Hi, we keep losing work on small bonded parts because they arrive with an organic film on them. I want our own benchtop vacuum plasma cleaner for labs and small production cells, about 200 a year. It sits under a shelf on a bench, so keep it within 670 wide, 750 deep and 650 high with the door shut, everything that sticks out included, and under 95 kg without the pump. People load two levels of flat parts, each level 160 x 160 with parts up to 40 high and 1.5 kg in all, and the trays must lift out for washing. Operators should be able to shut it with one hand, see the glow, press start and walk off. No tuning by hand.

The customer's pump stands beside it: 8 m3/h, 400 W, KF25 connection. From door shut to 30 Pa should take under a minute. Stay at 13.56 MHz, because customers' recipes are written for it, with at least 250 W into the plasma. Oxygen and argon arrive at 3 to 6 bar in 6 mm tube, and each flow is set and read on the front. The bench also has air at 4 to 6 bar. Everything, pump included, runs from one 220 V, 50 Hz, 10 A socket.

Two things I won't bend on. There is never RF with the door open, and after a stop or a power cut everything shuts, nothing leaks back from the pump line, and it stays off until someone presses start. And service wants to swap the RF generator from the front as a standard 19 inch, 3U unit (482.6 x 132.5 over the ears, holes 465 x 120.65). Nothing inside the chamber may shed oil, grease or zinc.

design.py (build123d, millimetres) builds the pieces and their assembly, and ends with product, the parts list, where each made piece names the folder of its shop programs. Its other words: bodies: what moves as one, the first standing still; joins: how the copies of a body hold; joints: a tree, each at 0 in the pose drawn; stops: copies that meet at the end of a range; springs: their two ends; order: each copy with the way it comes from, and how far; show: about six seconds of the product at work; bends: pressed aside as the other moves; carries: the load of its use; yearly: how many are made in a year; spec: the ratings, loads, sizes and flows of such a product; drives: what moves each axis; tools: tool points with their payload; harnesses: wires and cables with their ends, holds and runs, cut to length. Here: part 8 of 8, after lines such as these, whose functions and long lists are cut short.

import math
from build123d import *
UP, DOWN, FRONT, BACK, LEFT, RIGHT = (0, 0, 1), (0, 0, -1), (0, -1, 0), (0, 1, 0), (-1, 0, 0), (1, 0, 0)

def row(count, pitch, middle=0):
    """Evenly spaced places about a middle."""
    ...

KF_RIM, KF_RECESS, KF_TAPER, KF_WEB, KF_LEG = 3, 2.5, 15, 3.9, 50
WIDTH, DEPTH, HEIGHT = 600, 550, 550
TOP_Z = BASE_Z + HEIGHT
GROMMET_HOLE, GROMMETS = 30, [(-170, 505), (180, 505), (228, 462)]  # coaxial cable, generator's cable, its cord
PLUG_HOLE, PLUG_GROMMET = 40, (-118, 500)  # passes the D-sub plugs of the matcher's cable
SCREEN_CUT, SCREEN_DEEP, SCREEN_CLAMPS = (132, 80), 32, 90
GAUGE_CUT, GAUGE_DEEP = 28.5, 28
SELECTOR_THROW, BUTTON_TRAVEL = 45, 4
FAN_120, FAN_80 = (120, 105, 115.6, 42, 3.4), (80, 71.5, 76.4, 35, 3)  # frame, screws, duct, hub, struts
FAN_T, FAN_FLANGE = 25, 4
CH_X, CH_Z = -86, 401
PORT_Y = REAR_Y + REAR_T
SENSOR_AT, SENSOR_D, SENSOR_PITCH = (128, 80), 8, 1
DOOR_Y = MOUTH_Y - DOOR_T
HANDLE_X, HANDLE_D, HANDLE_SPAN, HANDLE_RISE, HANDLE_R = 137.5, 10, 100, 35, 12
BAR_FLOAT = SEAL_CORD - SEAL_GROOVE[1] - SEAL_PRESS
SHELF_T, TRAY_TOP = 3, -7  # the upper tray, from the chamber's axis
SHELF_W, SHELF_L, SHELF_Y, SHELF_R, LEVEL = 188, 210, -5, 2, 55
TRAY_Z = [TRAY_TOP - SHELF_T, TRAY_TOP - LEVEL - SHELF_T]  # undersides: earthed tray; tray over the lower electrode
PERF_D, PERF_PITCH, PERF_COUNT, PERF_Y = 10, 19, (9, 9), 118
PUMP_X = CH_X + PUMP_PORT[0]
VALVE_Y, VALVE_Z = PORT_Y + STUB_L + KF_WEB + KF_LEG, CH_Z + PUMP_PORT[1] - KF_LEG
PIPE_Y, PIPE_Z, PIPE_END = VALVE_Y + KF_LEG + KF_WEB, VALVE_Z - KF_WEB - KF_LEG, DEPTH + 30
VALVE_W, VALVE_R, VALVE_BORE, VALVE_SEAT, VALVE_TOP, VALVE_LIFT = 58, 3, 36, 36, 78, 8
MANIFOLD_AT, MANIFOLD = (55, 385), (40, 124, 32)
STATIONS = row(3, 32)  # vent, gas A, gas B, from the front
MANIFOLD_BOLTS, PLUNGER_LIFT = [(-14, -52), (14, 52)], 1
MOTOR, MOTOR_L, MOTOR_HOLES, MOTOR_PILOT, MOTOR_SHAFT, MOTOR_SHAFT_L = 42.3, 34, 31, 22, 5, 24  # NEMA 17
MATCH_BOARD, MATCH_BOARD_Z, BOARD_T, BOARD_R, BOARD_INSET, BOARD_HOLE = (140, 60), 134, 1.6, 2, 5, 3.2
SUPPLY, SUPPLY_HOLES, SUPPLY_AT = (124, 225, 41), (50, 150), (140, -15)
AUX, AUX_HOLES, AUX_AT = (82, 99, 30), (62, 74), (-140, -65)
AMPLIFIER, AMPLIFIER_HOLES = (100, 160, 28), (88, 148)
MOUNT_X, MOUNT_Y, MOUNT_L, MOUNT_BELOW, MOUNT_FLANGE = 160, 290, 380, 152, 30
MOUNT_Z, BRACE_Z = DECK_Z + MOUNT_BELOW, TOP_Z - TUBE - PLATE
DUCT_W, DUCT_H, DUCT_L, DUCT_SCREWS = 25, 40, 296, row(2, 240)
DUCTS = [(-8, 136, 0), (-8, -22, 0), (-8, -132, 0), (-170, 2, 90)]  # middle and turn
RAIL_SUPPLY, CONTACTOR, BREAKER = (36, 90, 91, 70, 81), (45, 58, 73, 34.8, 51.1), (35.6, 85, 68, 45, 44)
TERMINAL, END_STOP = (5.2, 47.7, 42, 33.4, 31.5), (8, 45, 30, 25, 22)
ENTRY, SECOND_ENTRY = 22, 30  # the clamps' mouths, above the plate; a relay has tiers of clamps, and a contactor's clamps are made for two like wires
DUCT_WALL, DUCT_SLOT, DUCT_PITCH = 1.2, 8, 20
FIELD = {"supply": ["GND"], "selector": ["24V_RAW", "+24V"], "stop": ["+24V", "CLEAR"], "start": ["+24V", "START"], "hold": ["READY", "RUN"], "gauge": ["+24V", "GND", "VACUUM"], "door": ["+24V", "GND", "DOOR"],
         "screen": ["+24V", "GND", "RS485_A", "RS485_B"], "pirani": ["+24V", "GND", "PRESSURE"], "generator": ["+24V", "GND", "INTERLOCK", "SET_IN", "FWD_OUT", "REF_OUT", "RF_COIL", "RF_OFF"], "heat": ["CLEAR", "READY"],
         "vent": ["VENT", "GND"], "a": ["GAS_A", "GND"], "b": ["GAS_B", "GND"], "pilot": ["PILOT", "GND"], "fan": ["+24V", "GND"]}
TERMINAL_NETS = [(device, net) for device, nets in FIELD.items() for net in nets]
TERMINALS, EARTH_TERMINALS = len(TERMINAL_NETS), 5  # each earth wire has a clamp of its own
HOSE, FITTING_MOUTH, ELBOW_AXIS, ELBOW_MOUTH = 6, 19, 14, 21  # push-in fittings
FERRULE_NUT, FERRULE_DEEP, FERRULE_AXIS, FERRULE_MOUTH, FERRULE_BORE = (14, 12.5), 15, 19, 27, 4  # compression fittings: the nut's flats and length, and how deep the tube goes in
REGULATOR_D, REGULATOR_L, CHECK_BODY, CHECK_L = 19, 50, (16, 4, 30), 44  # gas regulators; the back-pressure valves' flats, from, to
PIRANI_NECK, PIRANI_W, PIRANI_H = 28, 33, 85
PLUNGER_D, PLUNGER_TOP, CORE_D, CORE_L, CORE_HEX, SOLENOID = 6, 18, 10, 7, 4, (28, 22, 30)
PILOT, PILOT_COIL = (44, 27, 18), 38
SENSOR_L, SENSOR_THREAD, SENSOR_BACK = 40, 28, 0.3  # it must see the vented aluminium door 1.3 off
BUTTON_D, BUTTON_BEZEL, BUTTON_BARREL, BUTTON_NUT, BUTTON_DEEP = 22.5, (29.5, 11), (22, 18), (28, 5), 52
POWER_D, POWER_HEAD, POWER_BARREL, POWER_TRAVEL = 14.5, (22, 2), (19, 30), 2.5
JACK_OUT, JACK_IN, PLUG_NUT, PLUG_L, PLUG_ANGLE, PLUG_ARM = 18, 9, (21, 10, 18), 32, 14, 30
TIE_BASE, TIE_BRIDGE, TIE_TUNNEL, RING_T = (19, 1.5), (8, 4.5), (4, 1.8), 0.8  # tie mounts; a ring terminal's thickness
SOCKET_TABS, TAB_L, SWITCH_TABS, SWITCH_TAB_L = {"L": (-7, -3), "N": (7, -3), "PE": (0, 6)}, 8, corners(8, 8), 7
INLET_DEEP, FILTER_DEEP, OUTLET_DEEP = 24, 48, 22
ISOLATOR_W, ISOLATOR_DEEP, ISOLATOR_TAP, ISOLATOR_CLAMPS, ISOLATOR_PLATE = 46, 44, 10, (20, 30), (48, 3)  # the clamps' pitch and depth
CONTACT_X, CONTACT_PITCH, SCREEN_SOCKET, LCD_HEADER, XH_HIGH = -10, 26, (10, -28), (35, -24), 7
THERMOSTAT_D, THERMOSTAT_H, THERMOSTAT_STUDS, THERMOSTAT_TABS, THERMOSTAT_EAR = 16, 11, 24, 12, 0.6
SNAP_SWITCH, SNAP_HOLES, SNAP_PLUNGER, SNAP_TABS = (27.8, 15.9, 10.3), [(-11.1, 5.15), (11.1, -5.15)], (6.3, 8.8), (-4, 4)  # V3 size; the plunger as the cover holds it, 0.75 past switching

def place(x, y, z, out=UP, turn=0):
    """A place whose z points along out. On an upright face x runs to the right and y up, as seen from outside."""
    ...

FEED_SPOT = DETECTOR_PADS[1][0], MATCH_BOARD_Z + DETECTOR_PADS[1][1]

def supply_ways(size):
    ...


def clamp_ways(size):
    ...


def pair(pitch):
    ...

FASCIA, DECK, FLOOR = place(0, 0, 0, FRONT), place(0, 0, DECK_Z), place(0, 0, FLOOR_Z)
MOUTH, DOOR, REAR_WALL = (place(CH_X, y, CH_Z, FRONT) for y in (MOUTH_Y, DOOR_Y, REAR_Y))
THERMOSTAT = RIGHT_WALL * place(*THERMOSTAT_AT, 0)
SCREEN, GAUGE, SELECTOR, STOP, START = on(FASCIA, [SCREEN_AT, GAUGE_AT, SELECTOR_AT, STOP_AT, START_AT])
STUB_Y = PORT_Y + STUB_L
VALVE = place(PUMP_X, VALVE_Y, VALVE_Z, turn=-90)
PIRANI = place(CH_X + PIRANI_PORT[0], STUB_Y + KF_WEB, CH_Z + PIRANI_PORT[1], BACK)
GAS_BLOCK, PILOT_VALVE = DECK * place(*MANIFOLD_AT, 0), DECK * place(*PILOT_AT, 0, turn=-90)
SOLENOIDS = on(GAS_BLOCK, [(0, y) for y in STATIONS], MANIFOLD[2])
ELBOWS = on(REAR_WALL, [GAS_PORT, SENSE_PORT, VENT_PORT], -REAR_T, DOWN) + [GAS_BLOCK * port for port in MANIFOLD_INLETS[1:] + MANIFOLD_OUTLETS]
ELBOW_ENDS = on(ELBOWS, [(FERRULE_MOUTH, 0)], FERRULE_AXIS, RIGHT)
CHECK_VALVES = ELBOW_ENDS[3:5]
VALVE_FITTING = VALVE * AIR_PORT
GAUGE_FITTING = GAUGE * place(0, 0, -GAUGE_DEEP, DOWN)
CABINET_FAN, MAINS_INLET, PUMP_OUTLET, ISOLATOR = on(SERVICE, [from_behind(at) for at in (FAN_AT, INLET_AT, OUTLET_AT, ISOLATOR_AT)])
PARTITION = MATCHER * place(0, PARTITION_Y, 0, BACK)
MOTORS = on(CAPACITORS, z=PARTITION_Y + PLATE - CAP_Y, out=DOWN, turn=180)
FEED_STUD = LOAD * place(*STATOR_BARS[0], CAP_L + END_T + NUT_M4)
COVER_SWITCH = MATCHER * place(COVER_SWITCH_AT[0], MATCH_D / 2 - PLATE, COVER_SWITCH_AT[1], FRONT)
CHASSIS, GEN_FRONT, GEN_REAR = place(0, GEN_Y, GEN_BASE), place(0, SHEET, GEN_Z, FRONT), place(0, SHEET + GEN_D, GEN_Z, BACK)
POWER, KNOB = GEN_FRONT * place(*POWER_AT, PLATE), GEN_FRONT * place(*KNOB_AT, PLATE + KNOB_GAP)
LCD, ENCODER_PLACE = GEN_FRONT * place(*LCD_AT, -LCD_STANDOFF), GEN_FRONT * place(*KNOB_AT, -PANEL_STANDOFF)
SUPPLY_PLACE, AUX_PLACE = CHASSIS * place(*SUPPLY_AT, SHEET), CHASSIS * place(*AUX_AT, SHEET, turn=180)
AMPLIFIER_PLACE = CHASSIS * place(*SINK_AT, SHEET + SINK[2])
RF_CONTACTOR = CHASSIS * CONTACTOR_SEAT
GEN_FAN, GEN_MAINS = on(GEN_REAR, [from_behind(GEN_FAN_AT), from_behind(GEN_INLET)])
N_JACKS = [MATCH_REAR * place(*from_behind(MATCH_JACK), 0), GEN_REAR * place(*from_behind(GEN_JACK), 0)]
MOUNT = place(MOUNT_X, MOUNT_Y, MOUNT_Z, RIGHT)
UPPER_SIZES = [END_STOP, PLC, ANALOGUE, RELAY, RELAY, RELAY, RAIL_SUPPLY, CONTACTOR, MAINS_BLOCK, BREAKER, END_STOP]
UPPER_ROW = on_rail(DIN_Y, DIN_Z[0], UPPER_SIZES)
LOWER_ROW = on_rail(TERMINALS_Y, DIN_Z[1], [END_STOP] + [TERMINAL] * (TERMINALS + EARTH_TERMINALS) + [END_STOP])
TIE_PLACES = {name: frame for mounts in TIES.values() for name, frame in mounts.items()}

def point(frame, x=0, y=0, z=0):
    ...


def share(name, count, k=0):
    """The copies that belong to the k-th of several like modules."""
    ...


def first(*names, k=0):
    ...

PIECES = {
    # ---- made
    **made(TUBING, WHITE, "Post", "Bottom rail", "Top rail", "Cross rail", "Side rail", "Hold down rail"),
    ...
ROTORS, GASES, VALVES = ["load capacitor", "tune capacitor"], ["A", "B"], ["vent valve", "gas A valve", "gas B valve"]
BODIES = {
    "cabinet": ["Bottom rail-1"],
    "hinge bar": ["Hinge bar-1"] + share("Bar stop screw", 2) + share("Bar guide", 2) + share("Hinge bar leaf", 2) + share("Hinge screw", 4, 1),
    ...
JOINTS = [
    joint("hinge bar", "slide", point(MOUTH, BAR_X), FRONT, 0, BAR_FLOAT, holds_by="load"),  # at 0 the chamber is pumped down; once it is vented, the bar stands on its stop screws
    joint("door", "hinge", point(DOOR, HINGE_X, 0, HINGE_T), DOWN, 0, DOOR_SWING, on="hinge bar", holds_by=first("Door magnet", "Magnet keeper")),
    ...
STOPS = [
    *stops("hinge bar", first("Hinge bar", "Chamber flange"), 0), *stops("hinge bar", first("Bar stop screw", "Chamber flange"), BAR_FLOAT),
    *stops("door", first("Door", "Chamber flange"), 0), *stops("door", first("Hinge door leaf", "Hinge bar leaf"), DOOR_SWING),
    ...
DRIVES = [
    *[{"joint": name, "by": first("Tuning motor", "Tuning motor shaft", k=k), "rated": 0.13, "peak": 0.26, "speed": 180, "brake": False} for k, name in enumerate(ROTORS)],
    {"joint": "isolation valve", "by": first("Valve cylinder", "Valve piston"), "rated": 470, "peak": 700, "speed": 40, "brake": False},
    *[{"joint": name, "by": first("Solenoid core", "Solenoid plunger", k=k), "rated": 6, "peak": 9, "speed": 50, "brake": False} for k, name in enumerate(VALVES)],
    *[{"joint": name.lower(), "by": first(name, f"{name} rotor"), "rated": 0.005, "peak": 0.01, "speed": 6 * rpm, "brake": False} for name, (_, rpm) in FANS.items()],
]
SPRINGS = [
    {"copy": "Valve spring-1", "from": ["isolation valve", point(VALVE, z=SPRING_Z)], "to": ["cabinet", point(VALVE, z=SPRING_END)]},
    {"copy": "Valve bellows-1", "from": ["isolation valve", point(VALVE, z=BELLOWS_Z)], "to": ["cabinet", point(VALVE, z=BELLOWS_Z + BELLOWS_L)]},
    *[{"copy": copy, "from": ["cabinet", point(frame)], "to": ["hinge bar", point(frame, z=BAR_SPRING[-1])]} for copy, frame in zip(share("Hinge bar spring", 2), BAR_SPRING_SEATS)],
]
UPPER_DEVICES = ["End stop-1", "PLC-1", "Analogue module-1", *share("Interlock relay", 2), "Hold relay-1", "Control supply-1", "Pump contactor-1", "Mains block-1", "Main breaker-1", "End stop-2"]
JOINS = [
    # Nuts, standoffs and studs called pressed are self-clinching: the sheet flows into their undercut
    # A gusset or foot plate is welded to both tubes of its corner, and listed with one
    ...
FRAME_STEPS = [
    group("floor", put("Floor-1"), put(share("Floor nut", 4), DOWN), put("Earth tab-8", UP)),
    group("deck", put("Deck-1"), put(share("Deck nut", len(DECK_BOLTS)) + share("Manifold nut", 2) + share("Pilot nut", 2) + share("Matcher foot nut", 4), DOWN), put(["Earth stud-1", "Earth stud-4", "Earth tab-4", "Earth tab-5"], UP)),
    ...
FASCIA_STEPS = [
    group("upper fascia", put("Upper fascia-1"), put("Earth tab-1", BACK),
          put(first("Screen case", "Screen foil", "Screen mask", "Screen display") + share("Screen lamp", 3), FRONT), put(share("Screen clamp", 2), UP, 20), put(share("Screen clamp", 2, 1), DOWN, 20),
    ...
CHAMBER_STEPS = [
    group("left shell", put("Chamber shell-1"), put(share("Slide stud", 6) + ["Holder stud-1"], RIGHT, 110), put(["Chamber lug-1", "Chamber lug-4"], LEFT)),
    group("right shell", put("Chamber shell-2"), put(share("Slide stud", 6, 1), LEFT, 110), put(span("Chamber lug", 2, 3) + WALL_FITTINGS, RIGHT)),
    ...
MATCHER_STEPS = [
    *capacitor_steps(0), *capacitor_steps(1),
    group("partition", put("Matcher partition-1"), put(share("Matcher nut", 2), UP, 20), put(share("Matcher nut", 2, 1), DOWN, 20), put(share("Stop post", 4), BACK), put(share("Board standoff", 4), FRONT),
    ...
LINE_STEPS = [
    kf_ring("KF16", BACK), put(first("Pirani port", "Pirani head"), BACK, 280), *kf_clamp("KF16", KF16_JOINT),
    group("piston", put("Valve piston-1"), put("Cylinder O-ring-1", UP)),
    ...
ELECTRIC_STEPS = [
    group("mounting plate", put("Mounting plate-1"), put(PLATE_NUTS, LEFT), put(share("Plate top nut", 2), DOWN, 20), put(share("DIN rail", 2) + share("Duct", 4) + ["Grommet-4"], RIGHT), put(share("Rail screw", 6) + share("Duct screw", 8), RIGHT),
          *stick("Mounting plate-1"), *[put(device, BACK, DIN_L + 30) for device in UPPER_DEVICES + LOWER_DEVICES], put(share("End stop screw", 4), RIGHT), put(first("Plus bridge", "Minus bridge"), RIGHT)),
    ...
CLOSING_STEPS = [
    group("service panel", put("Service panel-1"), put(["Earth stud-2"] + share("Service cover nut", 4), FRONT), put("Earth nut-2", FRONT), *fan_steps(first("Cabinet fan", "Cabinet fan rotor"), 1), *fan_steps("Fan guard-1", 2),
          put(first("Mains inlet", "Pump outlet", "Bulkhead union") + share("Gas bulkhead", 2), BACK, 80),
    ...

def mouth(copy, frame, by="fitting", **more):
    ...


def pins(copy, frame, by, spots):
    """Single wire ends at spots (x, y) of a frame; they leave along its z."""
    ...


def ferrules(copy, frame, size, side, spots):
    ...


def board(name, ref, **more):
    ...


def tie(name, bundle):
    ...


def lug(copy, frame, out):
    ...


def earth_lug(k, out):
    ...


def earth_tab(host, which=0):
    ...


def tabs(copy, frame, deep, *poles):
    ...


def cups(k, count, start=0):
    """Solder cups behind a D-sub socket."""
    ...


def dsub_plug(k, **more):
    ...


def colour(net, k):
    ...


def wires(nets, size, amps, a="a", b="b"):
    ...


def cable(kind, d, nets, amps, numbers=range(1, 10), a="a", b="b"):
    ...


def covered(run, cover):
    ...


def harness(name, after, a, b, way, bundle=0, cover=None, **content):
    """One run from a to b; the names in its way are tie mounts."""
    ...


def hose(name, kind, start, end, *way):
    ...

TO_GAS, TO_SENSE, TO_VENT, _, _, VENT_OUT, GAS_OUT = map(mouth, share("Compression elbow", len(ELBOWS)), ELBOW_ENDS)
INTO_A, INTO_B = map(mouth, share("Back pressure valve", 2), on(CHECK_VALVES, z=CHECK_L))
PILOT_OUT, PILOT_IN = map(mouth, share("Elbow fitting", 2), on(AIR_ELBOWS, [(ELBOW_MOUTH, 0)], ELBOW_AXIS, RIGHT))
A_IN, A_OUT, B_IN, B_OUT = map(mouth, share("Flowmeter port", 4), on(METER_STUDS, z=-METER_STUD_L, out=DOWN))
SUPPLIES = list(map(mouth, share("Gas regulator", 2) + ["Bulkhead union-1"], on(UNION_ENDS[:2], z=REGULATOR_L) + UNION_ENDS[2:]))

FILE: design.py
# Each gas: 3 to 6 bar at its bulkhead, regulator to 0.5 bar, needle, float tube, back-pressure valve, solenoid, gas tube.
# The back-pressure valve drops 1 bar to the vacuum, so the float tube works at the pressure of its scale.
# With the solenoid shut, the 7 ml behind the needle gain 0.5 bar, which is 32 Pa in the chamber when it opens.

HOSES = [
    hose("Gas A supply", "PTFE", SUPPLIES[0], A_IN, 68, "gas A rear", 131, "gas A front", 215, "gas A meter", 84),
    hose("Gas B supply", "PTFE", SUPPLIES[1], B_IN, 89, "gas B rear", 136, "gas B front", 190, "gas B meter", 79),
    hose("Gas A feed", "PTFE", A_OUT, INTO_A, 420, (98, 200, 372), (94, 345, 385)),
    hose("Gas B feed", "PTFE", B_OUT, INTO_B, 470, (122, 100, 372), (110, 300, 400), (100, 390, 395)),
    hose("Gas to chamber", "PTFE", GAS_OUT, TO_GAS, 355, (62, 440, 390), (80, 330, 470)),
    hose("Vent line", "PTFE", VENT_OUT, TO_VENT, 69),
    hose("Sensing line", "PTFE", TO_SENSE, mouth("Gauge fitting-1", GAUGE_FITTING * place(0, 0, FERRULE_MOUTH)), 335, (70, 240, 348), (85, 130, 340), (140, 86, 344)),
    hose("Air supply", "PU", SUPPLIES[2], PILOT_IN, 140, "air rear", 61, "air front", 136),
    hose("Valve air", "PU", PILOT_OUT, mouth("Valve fitting-1", VALVE_FITTING * place(0, 0, FITTING_MOUTH)), 345, (128, 210, 380), (100, 315, 436)),
]


# ---- Inside the generator
def inside(*at):
    return point(CHASSIS, *at)


def screws(copy, frame, size, *ways):
    """Ferrules in these ways of a power supply's terminal block; two wires in one way share a twin ferrule."""
    return pins(copy, frame * place(0, size[1] / 2, size[2] / 2 - 5, BACK), "ferrule", [(supply_ways(size)[way], 0) for way in ways])


def amplifier(by, x, y, out, **more):
    return mouth("RF amplifier-1", AMPLIFIER_PLACE * place(x, y, AMPLIFIER[2] / 2, out), by, **more)


def contactor(side, ways, heights=(ENTRY,)):
    """Ferrules in the front (-1) or rear (1) clamps of RF contactor, counted from below."""
    return ferrules("RF contactor-1", RF_CONTACTOR, CONTACTOR, side, [(clamp_ways(CONTACTOR)[way], high) for high in heights for way in ways])


def generator_lead(name, a, b, way, nets, size, amps, bundle=0, cover="twisted"):
    return harness(name, "@generator face", a, b, way, bundle, cover, wires=wires(nets, size, amps))


def generator_cable(name, a, b, way, nets, mm2, amps, d):
    return harness(name, "@generator face", a, b, way, d, cables=[cable(f"{len(nets)}x{mm2} cable", d, nets, amps)])


MAIN_SUPPLY, AUX_SUPPLY = ("Amplifier supply-1", SUPPLY_PLACE, SUPPLY), ("Auxiliary supply-1", AUX_PLACE, AUX)
GEN_SOCKET, SWITCHED, TUNING = ("Generator inlet-1", GEN_MAINS, INLET_DEEP), ["L_ON", "N_ON"], ["+24V_M", "GND", "TUNE", "TUNED", "INTERLOCK", "COVER"]

COIL_AND_MIRROR = ["RF_COIL", "GND", "+24V", "RF_OFF"]
GENERATOR_WIRING = [
    {"name": "Generator mains", "after": "@generator face",
     "ends": {"inlet": tabs(*GEN_SOCKET, "L", "N"), "contactor": contactor(-1, (0, 1)), "aux": screws(*AUX_SUPPLY, 0, 1),
              "switch": pins("Power switch-1", POWER * place(0, 0, -POWER_BARREL[1] - SWITCH_TAB_L / 2, DOWN), "spade 2.8", SWITCH_TABS)},
     "holds": {name: tie(name, 6.5) for name in ("mains rear", "mains side", "mains middle", "mains corner", "mains front", "mains top")},
     "runs": [{"via": via, "cover": "sleeve"} for via in (
         ["inlet", 120, inside(162, 125, 60), inside(152, 133, 15), "mains rear", 120, inside(74, 112, 9), "mains side", 126, "mains middle", 84, "mains corner", 88, "mains front", 145, inside(-100, -140, 30), inside(-122, -118, 58), "switch"],
         ["mains middle", 148, inside(68, -42, 35), inside(85, -40, 62), inside(122, -40, 63), "mains top", 70, inside(188, -30, 58), "contactor"], ["mains front", 145, inside(-150, -150, 10), "aux"])],
     "wires": wires(["L", "N"], "0.75 mm2", 2.8, "inlet", "switch") + wires(SWITCHED, "0.75 mm2", 2.7, "aux", "contactor")
     + [[net, f"switch.{k + 3}", f"aux.{k + 1}", f"0.75 mm2 {colour(net, k)}", 2.8] for k, net in enumerate(SWITCHED)]},
    generator_lead("Amplifier mains", contactor(1, (0, 1)), screws(*MAIN_SUPPLY, 0, 1), [115, inside(200, 108, 58), inside(200, 126, 34)], ["L_RF", "N_RF"], "0.75 mm2", 2.7, cover="sleeve"),
    generator_lead("Generator earth", tabs(*GEN_SOCKET, "PE"), earth_lug(2, FRONT), [145, inside(180, 118, 85), inside(195, 130, 30)], ["PE"], "1.5 mm2", 0, cover=None),
    generator_lead("Face earth", earth_lug(4, FRONT), earth_lug(6, DOWN), [90], ["PE"], "1.5 mm2", 0, cover=None),
    generator_lead("Amplifier power", screws(*MAIN_SUPPLY, -1, -2), amplifier("ferrule", AMPLIFIER[0] / 2, 45, RIGHT, pitch=7.6), [95, inside(92, 122, 38), inside(78, 108, 63)], ["+48V", "GND"], "2.5 mm2", 9),
    generator_lead("Panel power", screws(*AUX_SUPPLY, 3, 4), board("Panel", "J1"), [138, inside(-115, -138, 20), inside(-70, -162, 18), "12 V left", 86, "12 V", 120, inside(140, -148, 30)], ["+12V", "GND"], "AWG22", 0.3, 3),

    generator_lead("Generator fan", screws(*AUX_SUPPLY, 5, 6), mouth("Generator fan-1", GEN_FAN * place(FAN_80[0] / 2, 0, -FAN_T, RIGHT), "lead"),
                   [70, inside(-98, -130, 9), "fan front", 106, "fan middle", 94, "fan rear", 135, inside(-72, 160, 6), inside(-62, 169, 6), inside(-52, 168, 14), inside(-52, 165, 40)], ["+12V", "GND"], "AWG22", 0.17, 3),
    generator_cable("Display", board("Panel", "J2"), mouth("LCD module-1", LCD * place(*LCD_HEADER, -BOARD_T - XH_HIGH, DOWN, 180), "JST XH 6"), [85, inside(3, -145, 42)],
                   ["+5V", "GND", "SCK", "MOSI", "LCD_CS", "LCD_A0"], 0.14, 0.06, 4.5),
    generator_cable("Amplifier control", board("Panel", "J3", keyed="red housing"), amplifier("JST XH 4", 0, -AMPLIFIER[1] / 2, FRONT, keyed="red housing"), [160], ["SET", "ENABLE", "HOT", "GND"], 0.14, 0.01, 3.9),
    generator_cable("Power monitor", board("Panel", "J4"), board("Filter", "J3"), [150, "monitor", 112, inside(-71, -54, 15), inside(-84, -22, 16), "monitor rear", 92, inside(-140, 22, 42)], ["FWD", "REF", "GND"], 0.14, 0.01, 3.6),
    {"name": "PLC tail", "after": "@generator face",
     "ends": {"a": board("Panel", "J5", keyed="seven ways, the last empty"), "b": cups(2, len(FIELD["generator"])), "contactor": contactor(1, (3, 4), (38, 45))},
     "holds": {name: tie(name, 5.6) for name in ("PLC tail front", "PLC tail rear")},
     "runs": [["a", 130, "PLC tail front", 124, "PLC tail rear", 135, "b"], ["b", 148, inside(105, 135, 96), inside(155, 108, 98), "contactor"]],
     "cables": [cable("6x0.25 cable", 5.6, FIELD["generator"][:6], 1),
                cable("4x0.25 cable", 4.8, COIL_AND_MIRROR, 0.2, [FIELD["generator"].index(net) + 1 for net in COIL_AND_MIRROR], "b", "contactor")]},
    generator_cable("Matcher tail", board("Panel", "J6", keyed="blue housing"), cups(1, 6), [90, "matcher tail", 125, "matcher tail front", 119, "matcher tail rear", 118], TUNING, 0.25, 1, 5.6),
    harness("Amplifier output", "@generator face", amplifier("SMA", -AMPLIFIER[0] / 2, -7, LEFT, amps=3), board("Filter", "J1"), [75], cables=[cable("RG-316 coax", 2.5, ["RF_IN", "GND"], 2.5)]),
    harness("Filter output", "@generator face", mouth("N jack-2", N_JACKS[1] * place(0, 0, -JACK_IN - 4, DOWN), "solder"), board("Filter", "J2"), [100], cables=[cable("RG-316 coax", 2.5, ["RF_OUT", "GND"], 2.5)]),
]

# ---- To and inside the matcher
PHASES = ["A+", "A-", "B+", "B-"]
SWITCH_END = COVER_SWITCH * place(SNAP_SWITCH[0] / 2 + SWITCH_TAB_L, 0, SNAP_SWITCH[2] / 2, RIGHT)

MATCHER_WIRING = [
    harness("RF cable", "Straight N plug-1", mouth("N jack-2", N_JACKS[1] * place(0, 0, JACK_OUT + PLUG_L), "mould", drawn="Straight N plug-1"),
            mouth("N jack-1", N_JACKS[0] * place(0, -PLUG_ARM, JACK_OUT + PLUG_ANGLE, FRONT), "mould", drawn="Angled N plug-1"), [190, point(DECK, *GROMMETS[0])],
            cables=[{"kind": "RG-142 coax", "d": 5, "from": "a", "to": "b", "amps": 2.5}]),
    harness("Matcher cable", "Straight N plug-1", dsub_plug(1, keyed="way 9 is blanked"), dsub_plug(0, exit=list(DOWN)), [245, point(DECK, *PLUG_GROMMET)], cables=[cable("6x0.25 screened cable", 6.1, TUNING, 1)]),
    harness("Matcher control", "D-sub nut-1", cups(0, 4), board("Matcher", "J1", keyed="five ways, the last empty"), [50], wires=wires(["+24V", *TUNING[1:4]], "AWG24", 1)),
    harness("Cover interlock", "D-sub nut-1", cups(0, 2, 4), pins("Cover switch-1", SWITCH_END, "solder", [(y, 0) for y in SNAP_TABS]), [90], wires=wires(TUNING[4:], "AWG24", 0.01)),
    harness("Detector input", "N jack nut-1", mouth("N jack-1", N_JACKS[0] * place(0, 0, -JACK_IN - 4, DOWN), "solder"), board("Matcher", "J4"), [45], wires=wires(["RF_IN"], "AWG20 PTFE", 2.5)),
    harness("Detector output", "Coil nut-2", board("Matcher", "J5", out=list(FRONT), after="@partition"), lug("Load stator bar-1", FEED_STUD, UP), [110, point(PARTITION, *FEED_SPOT, -6)], wires=wires(["RF_OUT"], "AWG20 PTFE", 2.5)),
    *[harness(f"Motor of the {name}", "Matcher board-1", board("Matcher", f"J{k + 2}"), mouth(f"Tuning motor-{k + 1}", MOTORS[k] * place(0, MOTOR / 2, 4 - MOTOR_L, BACK), "lead"), [40],
              cables=[cable("AWG24 ribbon 4-way", 5.1, [f"M{k + 1}{phase}" for phase in PHASES], 1.2)]) for k, name in enumerate(ROTORS)],
]

# ---- On and to the mounting plate
SLOT_MOUTH = DUCT_W / 2 + 3
LANES = [(side, high) for side in row(3, 6) for high in row(6, 4.5, 23)]  # places of the strands in a duct's section
RAIL_DEVICES = dict(zip(UPPER_DEVICES, zip(UPPER_ROW, UPPER_SIZES)))


def clamps(name, side, *ways, high=ENTRY):
    """Ferrules in the upper (1) or lower (-1) clamps of a device on the upper rail, counted from the front."""
    copy = name if name in RAIL_DEVICES else f"{name}-1"
    frame, size = RAIL_DEVICES[copy]
    spots = [(clamp_ways(size)[way], high + (SECOND_ENTRY - ENTRY) * ways[:k].count(way)) for k, way in enumerate(ways)]
    return ferrules(copy, frame, size, side, spots)


def terminals(side, **nets):
    ways = [TERMINAL_NETS.index((device, net)) for device in nets for net in nets[device]]
    return ferrules("Terminal strip-1", LOWER_ROW[1], TERMINAL, side, [(way * TERMINAL[0], ENTRY) for way in ways])


def earth(k, side=1):
    return ferrules(f"Earth terminal-{k}", LOWER_ROW[TERMINALS + k], TERMINAL, side, [(0, ENTRY)])


def isolator_clamps(side):
    """Live and neutral on the isolator's lower (-1) or upper (1) side."""
    pitch, deep = ISOLATOR_CLAMPS
    return ferrules("Isolator body-1", ISOLATOR, (ISOLATOR_W, ISOLATOR_W), side, [(x, -deep) for x in row(2, pitch)])


def slot_near(at, middle):
    return middle + DUCT_PITCH * round((at - middle) / DUCT_PITCH)


def into_duct(at, side):
    """The duct next to a point, and the way into it, (y, z) on the plate: by the nearest slot or by its open rear end."""
    y, z = at[1] - MOUNT_Y, at[2] - MOUNT_Z
    riser, middle, _ = DUCTS[3]
    if y < riser:
        return 3, [(riser - SLOT_MOUTH, slot_near(z, middle)), (riser + side, slot_near(z, middle))]
    k = min(range(3), key=lambda k: abs(DUCTS[k][1] - z))
    middle, level, _ = DUCTS[k]
    if y >= middle + DUCT_L / 2:
        return k, [(middle + DUCT_L / 2 - 5, level + side)]
    return k, [(slot_near(y, middle), level + math.copysign(SLOT_MOUTH, z - level)), (slot_near(y, middle), level + side)]


def ducted(a, b, start, end, lane, lead_in=()):
    """The run from a, at start, to b, at end, along the ducts, which give its length; it changes level in the upright one."""
    (side, high), (riser, middle, _) = LANES[lane], DUCTS[3]
    (one, way_in), (other, way_out) = into_duct([start, *lead_in][-1], side), into_duct(end, side)
    for k, way in ((one, way_in), (other, way_out)):
        if one != other and k < 3:
            level = slot_near(DUCTS[k][1], middle)
            way += [(riser + 1.5 * DUCT_W, DUCTS[k][1] + side)] * (way[-1][0] > riser + 2 * DUCT_W) + [(riser + SLOT_MOUTH, level), (riser + side, level)]
    return {"via": [a, 0, *lead_in, *[point(MOUNT, y, z, high) for y, z in way_in + way_out[::-1]], b], "in": f"Duct-{other + 1}"}


def strand(name, a, b, nets, size, amps, lane, *lead_in, after="Minus bridge-1", cover=None):
    return {"name": name, "after": after, "ends": {"a": a, "b": b}, "runs": [covered(ducted("a", "b", a["at"], b["at"], lane, lead_in), cover)], "wires": wires(nets, size, amps)}


def link(name, device, size, amps, lane, cover=None, **nets):
    """From a device on the upper rail to the terminals' upper side."""
    return strand(name, device, terminals(1, **nets), [net for some in nets.values() for net in some], size, amps, lane, cover=cover)


def looped(name, net, amps, lane, *clamped):
    """One net from clamp to clamp; where it goes on, its two like wires share a twin ferrule."""
    ends = dict(zip("abcde", clamped))
    legs = list(zip(ends, list(ends)[1:]))
    return {"name": name, "after": "Minus bridge-1", "ends": ends, "runs": [ducted(a, b, ends[a]["at"], ends[b]["at"], lane) for a, b in legs],
            "wires": [wire for a, b in legs for wire in wires([net], "0.5 mm2", amps, a, b)]}


def control(name, end, size, amps, lane, *lead_in):
    """From a control on the fascia to its terminals' lower side."""
    return strand(f"{name.title()} lead", end, terminals(-1, **{name: FIELD[name]}), FIELD[name], size, amps, lane, *lead_in, after="@mounting plate", cover="twisted")


def contacts(name, frame, x=CONTACT_X):
    return mouth(f"{name} contacts-1", frame * place(x, 0, -BUTTON_DEEP, DOWN, 90), "ferrule", pitch=CONTACT_PITCH)


def field_cable(name, after, plug, way, strip, along, kind, d, numbers, amps, lane, drain=None):
    """Its jacket ends where it reaches the ducts; its cores go on to the terminals' lower side, and a screen's drain wire to an earth terminal."""
    end = terminals(-1, **{name: FIELD[name]})
    line = harness(f"{name.title()} cable", after, plug, {"by": "strip", "at": list(strip), "along": list(along)}, way, d, cables=[cable(kind, d, FIELD[name], amps, numbers)],
                   wires=wires(FIELD[name], "0.25 mm2", amps, "b", "rail"))
    line["ends"]["rail"] = end
    line["runs"].append(ducted("b", "rail", strip, end["at"], lane))
    if drain:
        line["ends"]["drain"] = drain
        line["runs"].append(ducted("b", "drain", strip, drain["at"], lane))
        line["wires"].append(["SCREEN", f"b.{len(FIELD[name]) + 1}", "drain.1", "0.25 mm2 grey"])
    return line


def mains(name, a, b, way, nets, amps=0, cover=None):
    return harness(name, "@service panel", a, b, way, 6.6, cover, wires=wires(nets, "1.5 mm2", amps))


INLET, OUTLET, FUSED = ("Mains inlet-1", MAINS_INLET, FILTER_DEEP), ("Pump outlet-1", PUMP_OUTLET, OUTLET_DEEP), ["L_FUSED", "N_FUSED"]
CORD_D, CORD_END = 6.3, 20  # the generator's cord; its jacket beyond the tie
LOADS = {"vent": 0.17, "a": 0.17, "b": 0.17, "pilot": 0.13, "fan": 0.16}  # amps
LOAD_TERMINALS = terminals(-1, **{name: FIELD[name] for name in LOADS})
HEAT_TERMINALS = terminals(-1, heat=FIELD["heat"])

CABINET_WIRING = [
    mains("Inlet link", tabs(*INLET, "L", "N"), isolator_clamps(-1), [135, (210, 474, 315), (195, 515, 335), "inlet link", 90], ["L", "N"], 5.3, "sleeve"),
    mains("Mains feed", isolator_clamps(1), clamps("Main breaker", 1, 0, 1), [128, (190, 485, 546)], ["L_SWITCHED", "N_SWITCHED"], 5.3, "sleeve"),
    mains("Block feed", clamps("Main breaker", -1, 0, 1), clamps("Mains block", -1, 1, 2), [65, (182, 425, 393)], FUSED, 5.3),
    mains("Contactor feed", clamps("Mains block", -1, 1, 2, high=SECOND_ENTRY), clamps("Pump contactor", -1, 2, 3, high=SECOND_ENTRY), [60, (193, 389, 402)], FUSED, 2.5),
    mains("Supply feed", clamps("Pump contactor", -1, 2, 3), clamps("Control supply", -1, 1, 2, high=SECOND_ENTRY), [75, (193, 349, 393)], FUSED, 0.5),
    mains("Pump feed", tabs(*OUTLET, "L", "N"), clamps("Pump contactor", 1, 2, 3, high=45), [135, (215, 492, 378), (165, 490, 395), "pump low", 61, "pump high", 202, (175, 480, 522), (214, 445, 527), (209, 393, 520)], ["L_PUMP", "N_PUMP"], 2, "sleeve"),
    mains("Inlet earth", tabs(*INLET, "PE"), earth(5, -1), [120, (228, 443, 295), (205, 419, 284)], ["PE"]),
    mains("Frame earth", earth_lug(0, FRONT), earth(4, -1), [95, (230, 398, 268), (205, 409, 284)], ["PE"]),
    mains("Panel earth", earth_lug(1, DOWN), earth(5), [195, (246, 480, 375), (205, 420, 357)], ["PE"]),
    mains("Outlet earth", tabs(*OUTLET, "PE"), earth(4), [170, (242, 433, 366), (208, 411, 357)], ["PE"]),
    mains("Right panel earth", earth(2, -1), earth_tab("Side panel-2"), [162, (205, 398, 283), (235, 365, 275)], ["PE"]),
    mains("Top panel earth", earth_lug(5, LEFT), earth_tab("Top panel-1"), [165, (225, 135, 535)], ["PE"]),
    mains("Left panel earth", earth_tab("Deck-1", 1), earth_tab("Side panel-1"), [125], ["PE"]),
    mains("Rear panel earth", earth_tab("Floor-1"), earth_tab("Rear panel-1"), [135], ["PE"]),
    mains("Fascia earth", earth_tab("Upper fascia-1"), earth_tab("Deck-1"), [95], ["PE"]),
    strand("PLC earth", clamps("PLC", -1, 10), earth(1), ["PE"], "0.75 mm2", 0, 8),
    strand("Supply earth", clamps("Control supply", -1, 3), earth(2), ["PE"], "1.5 mm2", 0, 11),
    harness("Chamber earth", "Lug screw-1", earth_lug(3, BACK), earth_lug(7, BACK), [145, (62, 138, 290), (58, 138, 325)], wires=wires(["PE"], "2.5 mm2", 0)),
    {"name": "Generator cord", "after": "Straight N plug-1",
     "ends": {"a": mouth("Generator inlet-1", GEN_MAINS * place(0, 6, 3), "C13"), "b": {"by": "strip", "at": point(TIE_PLACES["cord"], CORD_END, 0, TIE_BRIDGE[1] + CORD_D / 2), "along": list(UP)},
              "block": clamps("Mains block", 1, 1, 2, high=45), "earth": earth(3)},
     "holds": {"tie": tie("cord", CORD_D)},
     "runs": [["a", 260, point(DECK, *GROMMETS[2]), "tie", CORD_END, "b"], ["b", 105, (176, 435, 381), (182, 405, 372), "earth"],
              {"via": ["b", 230, (203, 469, 412), (204, 469, 498), (206, 435, 512), "block"], "cover": "sleeve"}],
     "cables": [cable("3x1 cable", CORD_D, FUSED + ["PE"], 2.8)], "wires": wires(FUSED, "1 mm2", 2.8, "b", "block") + [["PE", "b.3", "earth.1", "1 mm2 green-yellow"]]},
    link("Control power", clamps("Control supply", 1, 0, 1), "0.75 mm2", 2.8, 6, supply=["GND"], selector=["24V_RAW"]),
    link("PLC supply and start", clamps("PLC", 1, 0, 2, 4), "0.5 mm2", 0.4, 13, selector=["+24V"], start=["START"], gauge=["GND"]),
    looped("Stop line", "CLEAR", 1.1, 14, clamps("PLC", 1, 3), terminals(1, stop=["CLEAR"]), terminals(1, heat=["CLEAR"])),
    looped("Ready line", "READY", 1.1, 10, clamps("PLC", 1, 8), terminals(1, hold=["READY"]), terminals(1, heat=["READY"]), clamps("Hold relay", -1, 0, high=38)),
    looped("Run line", "RUN", 1.1, 2, clamps("Hold relay", 1, 0, high=SECOND_ENTRY), clamps("PLC", 1, 1), clamps("PLC", -1, 1), terminals(1, hold=["RUN"]), clamps("Hold relay", -1, 0)),
    link("Hold relay return", clamps("Hold relay", 1, 0), "0.5 mm2", 0.01, 17, vent=["GND"]),
    looped("Vacuum signal", "VACUUM", 0.02, 15, clamps("PLC", 1, 5), terminals(1, gauge=["VACUUM"]), clamps("Interlock relay-1", 1, 0, high=SECOND_ENTRY)),
    link("Vacuum relay return", clamps("Interlock relay-1", 1, 0), "0.5 mm2", 0.01, 15, generator=["GND"]),
    looped("Door signal", "DOOR", 0.02, 16, clamps("PLC", 1, 6), terminals(1, door=["DOOR"]), clamps("Interlock relay-2", 1, 0, high=SECOND_ENTRY)),
    link("Door relay return", clamps("Interlock relay-2", 1, 0), "0.5 mm2", 0.01, 16, fan=["GND"]),
    link("Output return", clamps("PLC", -1, 0), "0.5 mm2", 0.9, 11, a=["GND"]),
    link("Analogue supply", clamps("Analogue module", 1, 0, 1), "0.5 mm2", 0.1, 12, screen=["+24V", "GND"]),
    link("Screen data", clamps("PLC", -1, 2, 3), "0.25 mm2", 0.05, 7, cover="twisted", screen=["RS485_A", "RS485_B"]),
    link("Analogue signals", clamps("Analogue module", -1, 0, 1, 2, 3, 4), "0.25 mm2", 0.01, 9, pirani=["GND", "PRESSURE"], generator=["SET_IN", "FWD_OUT", "REF_OUT"]),
    link("Valve outputs", clamps("PLC", -1, 5, 6, 7), "0.5 mm2", 0.17, 8, **{name: FIELD[name][:1] for name in ("a", "b", "pilot")}),
    link("Vent supply", clamps("PLC", 1, 9), "0.5 mm2", 0.17, 0, start=["+24V"]),
    link("Vent output", clamps("PLC", 1, 10), "0.5 mm2", 0.17, 3, vent=["VENT"]),
    strand("Contactor coil", clamps("PLC", -1, 9), clamps("Pump contactor", -1, 0), ["PUMP"], "0.5 mm2 600 V", 0.2, 1),
    link("Contactor return", clamps("Pump contactor", -1, 1), "0.5 mm2 600 V", 0.2, 1, door=["GND"]),
    link("RF enable", clamps("PLC", -1, 8), "0.5 mm2", 0.01, 3, generator=["INTERLOCK"]),
    strand("RF power", clamps("PLC", -1, 4), clamps("Interlock relay-1", -1, 0), ["RF_POWER"], "0.5 mm2", 0.2, 0),
    harness("Relay link", "Minus bridge-1", clamps("Interlock relay-1", -1, 0, high=50), clamps("Interlock relay-2", -1, 0, high=38), [25], wires=wires(["RF_VACUUM"], "0.5 mm2", 0.2)),
    link("RF interlock", clamps("Interlock relay-2", -1, 0, high=SECOND_ENTRY), "0.5 mm2", 0.2, 4, generator=["RF_COIL"]),
    link("Mirror contact", clamps("PLC", 1, 7), "0.5 mm2", 0.01, 1, generator=["RF_OFF"]),
    {"name": "Thermostat lead", "after": "@mounting plate",
     "ends": {"a": pins("Thermostat-1", THERMOSTAT * place(0, 0, THERMOSTAT_H + TAB_L / 2), "spade 6.3", pair(THERMOSTAT_TABS)), "b": HEAT_TERMINALS}, "holds": {"tie": tie("thermostat", 3.4)},
     "runs": [covered(run, "twisted") for run in ({"via": ["a", 105, "tie"]}, ducted("tie", "b", point(TIE_PLACES["thermostat"], z=6), HEAT_TERMINALS["at"], 2))],
     "wires": wires(FIELD["heat"], "0.5 mm2", 1.1)},
    control("selector", contacts("Selector", SELECTOR), "0.75 mm2", 2.8, 10, (192, 92, 359)),
    control("stop", contacts("Stop", STOP), "0.5 mm2", 1.1, 9),
    control("start", contacts("Start", START), "0.5 mm2", 0.01, 11, (194, 92, 279)),
    control("hold", contacts("Start", START, -CONTACT_X), "0.5 mm2", 1.1, 5, (204, 96, 282)),
    control("gauge", mouth("Gauge case-1", GAUGE * place(0, 11, -GAUGE_DEEP, DOWN), "lead"), "0.25 mm2", 0.05, 8, (184, 90, 378)),
    control("screen", mouth("Screen case-1", SCREEN * place(*SCREEN_SOCKET, -SCREEN_DEEP, DOWN), "pluggable 3.81 4"), "0.25 mm2", 0.2, 7),
    field_cable("door", "@mounting plate", mouth("Door sensor-1", MOUTH * place(*SENSOR_AT, -SENSOR_BACK - SENSOR_L, DOWN), "M8 4"), [132, (70, 88, 481), "door", 15],
                point(TIE_PLACES["door"], 15, 0, TIE_BRIDGE[1] + 4.3 / 2), RIGHT, "3x0.25 cable", 4.3, (1, 3, 4), 0.03, 6),
    field_cable("pirani", "@mounting plate", mouth("Pirani head-1", PIRANI * place(0, 0, PIRANI_H), "D-sub 9"), [315, (-40, 460, 475), (110, 450, 485), "pirani", 72, "pirani low", 148, (131, 457, 315), (135, 461, 290), (159, 459, 278)],
                (186, 432, 266), FRONT, "3x0.25 screened cable", 4.8, (4, 5, 2), 0.05, 9, earth(1, -1)),
    field_cable("generator", "Straight N plug-1", dsub_plug(2), [265, (150, 505, 190), point(DECK, *GROMMETS[1])], (190, 432, 258.5), FRONT, "8x0.25 screened cable", 6.8, range(1, 9), 1, 4, earth(3, -1)),
    {"name": "Valves and fan", "after": "@service panel",
     "ends": {**{end: mouth(coil, frame * place(SOLENOID[0] / 2 - 2.5, 0, CORE_HEX + SOLENOID[2]), "lead") for end, coil, frame in zip(LOADS, share("Solenoid coil", 3), SOLENOIDS)},
              "pilot": mouth("Pilot coil-1", PILOT_VALVE * place(PILOT[0] / 2 + PILOT_COIL - 13, 38, PILOT[2] / 2, BACK), "lead"),
              "fan": mouth("Cabinet fan-1", CABINET_FAN * place(0, -FAN_120[0] / 2, -FAN_T, FRONT), "lead"), "rail": LOAD_TERMINALS},
     "holds": {**{f"y{k + 1}": {"at": [72, MANIFOLD_AT[1] + y + 19, 338], "along": list(BACK)} for k, y in enumerate(STATIONS)}, "y4": {"at": [148, 448, 274], "along": list(RIGHT)},
               **{name: tie(name, 3) for name in ("pilot front", "pilot rear", "fan lead")}},
     "runs": [["pilot", 140, (144, 165, 275), (146, 190, 330), "pilot front", 61, "pilot rear", 130, (115, 325, 334), "y1", 33, "y2", 33, "y3", 110, (105, 448, 325), "y4"], ["vent", 37, "y1"], ["a", 37, "y2"], ["b", 37, "y3"],
              ["fan", 130, (95, 505, 378), "fan lead", 88, (126, 484, 312), (122, 465, 290), (130, 449, 276), "y4"], ducted("y4", "rail", None, LOAD_TERMINALS["at"], 7, [(175, 448, 270)])],
     "wires": [[net, f"rail.{2 * k + pin}", f"{end}.{pin}", f"AWG22 {hue}", amps] for k, (end, amps) in enumerate(LOADS.items()) for pin, net, hue in zip((1, 2), FIELD[end], ("red", "black"))]},
]

HARNESSES = HOSES + GENERATOR_WIRING + MATCHER_WIRING + CABINET_WIRING

# With these stand A4 fasteners, FKM and silicone seals and PTFE tubes
IN_VACUUM = (first("Chamber flange", "Chamber rear wall", "Door", "Window", "Gauge stub", "Gas tube", "Gas tube holder", "Baffle", "Left double slide", "Right double slide", "Tray pusher")
             + first("Outer insulator", "Inner insulator", "RF rod", "RF bus", "Contact leaf", "Valve body", "Valve poppet", "Seat retainer", "Valve bellows", "Valve bonnet")
             + first("Pump pipe", "Pump elbow", "Pirani port", "Gas manifold", "Gauge fitting") + share("Pump stub", 3) + share("Compression elbow", len(ELBOWS))
             + [copy for name in ("Valve stub", "Chamber shell", "Left slide", "Right slide", "Tray", "Tray pin", "Tray stop", "Electrode", "Earth leaf", "Back pressure valve") for copy in share(name, 2)])

product = {
    "name": "Benchtop RF plasma cleaner, 10 L, 300 W",
    "yearly": 200,
    "pieces": PIECES,
    "bodies": BODIES,
    "joins": JOINS,
    "joints": JOINTS,
    "stops": STOPS,
    "drives": DRIVES,
    "springs": SPRINGS,
    "bends": [["Earth leaf-1", "Tray-1"], ["Earth leaf-2", "Tray-1"], ["Contact leaf-1", "Tray-2"]],
    "harnesses": HARNESSES,
    "tools": [{"on": tray, "at": [CH_X, SHELF_Y + PERF_Y, CH_Z + z + SHELF_T], "payload_kg": 2} for tray, z in zip(share("Tray", 2), TRAY_Z)],
    "carries": [{"on": [tray], "newtons": 20} for tray in share("Tray", 2)],
    "order": FRAME_STEPS + FASCIA_STEPS + CHAMBER_STEPS + MATCHER_STEPS + LINE_STEPS + ELECTRIC_STEPS + CLOSING_STEPS,
    "show": [
        {"move": {"generator power": POWER_TRAVEL, "vent valve": PLUNGER_LIFT, "hinge bar": BAR_FLOAT}, "seconds": 0.2},
        {"move": {"door": 110}, "seconds": 0.9},
        {"move": {"upper tray": 100}, "seconds": 0.6},
        {"move": {"upper tray": 0}, "seconds": 0.6},
        {"move": {"door": 0}, "seconds": 0.9},
        {"move": {"start": BUTTON_TRAVEL, "vent valve": 0}, "seconds": 0.2},
        {"move": {"start": 0, "isolation valve": VALVE_LIFT, "hinge bar": 0}, "seconds": 0.3},
        {"move": {"gas A valve": PLUNGER_LIFT, "gas B valve": PLUNGER_LIFT, "needle A": 60, "needle B": 35, "float A": 40, "float B": 22, "generator knob": 60}, "seconds": 0.8},
        {"light": True, "move": {"load capacitor": -50, "tune capacitor": 65, "cabinet fan": 90, "generator fan": 90}, "seconds": 1.4},
        {"light": False, "move": {"gas A valve": 0, "gas B valve": 0, "float A": 0, "float B": 0, "isolation valve": 0}, "seconds": 0.4},
        {"move": {"vent valve": PLUNGER_LIFT, "hinge bar": BAR_FLOAT}, "seconds": 0.2},
    ],
    "spec": {
        "size": [WIDTH, PIPE_END - DOOR_Y + HANDLE_RISE + HANDLE_D / 2, TOP_Z],
        "grams": 72000,  # an estimate, without the pump; the machine holds no oil
        "volts": 220,
        "watts": 1100,
        "mbar": 0.05,
        "bar": 6,
        "meets": ["O2 plasma"],
        "flows": [{"of": "vacuum", "in": [PUMP_X, PORT_Y + 5, VALVE_Z + KF_LEG], "out": [PUMP_X, PIPE_END - KF_RECESS, PIPE_Z], "open": {"isolation valve": VALVE_LIFT}, "shut": {"isolation valve": 0}},
                  *[{"of": gas, "bar": 6, "in": point(CHECK_VALVES[k], z=CHECK_L - 3), "out": point(ELBOW_ENDS[6], z=-3), "open": {valve: PLUNGER_LIFT}, "shut": {valve: 0}}
                    for gas, k, valve in zip(("oxygen", "argon"), range(2), VALVES[1:])]],
        "loads": [{"on": "Door-1", "newtons": 4700, "way": list(BACK)}, {"in": "Valve cylinder-1", "bar": 6}],  # the atmosphere, which presses as hard on the rear wall; the air supply
        "vacuum": IN_VACUUM,
        "wetted": IN_VACUUM,
        "mates": [["Pump stub-3", "KF25 flange", [PUMP_X, PIPE_END, PIPE_Z], list(BACK)],
                  ["Pump stub-1", "KF25 flange", [PUMP_X, STUB_Y, VALVE_Z + KF_LEG], list(BACK)],
                  ["Pump stub-2", "KF25 flange", [PUMP_X, PIPE_Y, PIPE_Z], list(FRONT)],
                  ["Gauge stub-1", "KF16 flange", point(PIRANI, z=-KF_WEB), list(BACK)],
                  ["Valve stub-1", "KF25 flange", point(VALVE), list(DOWN)],
                  ["Valve stub-2", "KF25 flange", point(VALVE, KF_LEG, 0, KF_LEG), list(FRONT)],
                  *[[jack, "N jack", point(frame, z=JACK_OUT), list(BACK)] for jack, frame in zip(share("N jack", 2), N_JACKS)]],
    },
}
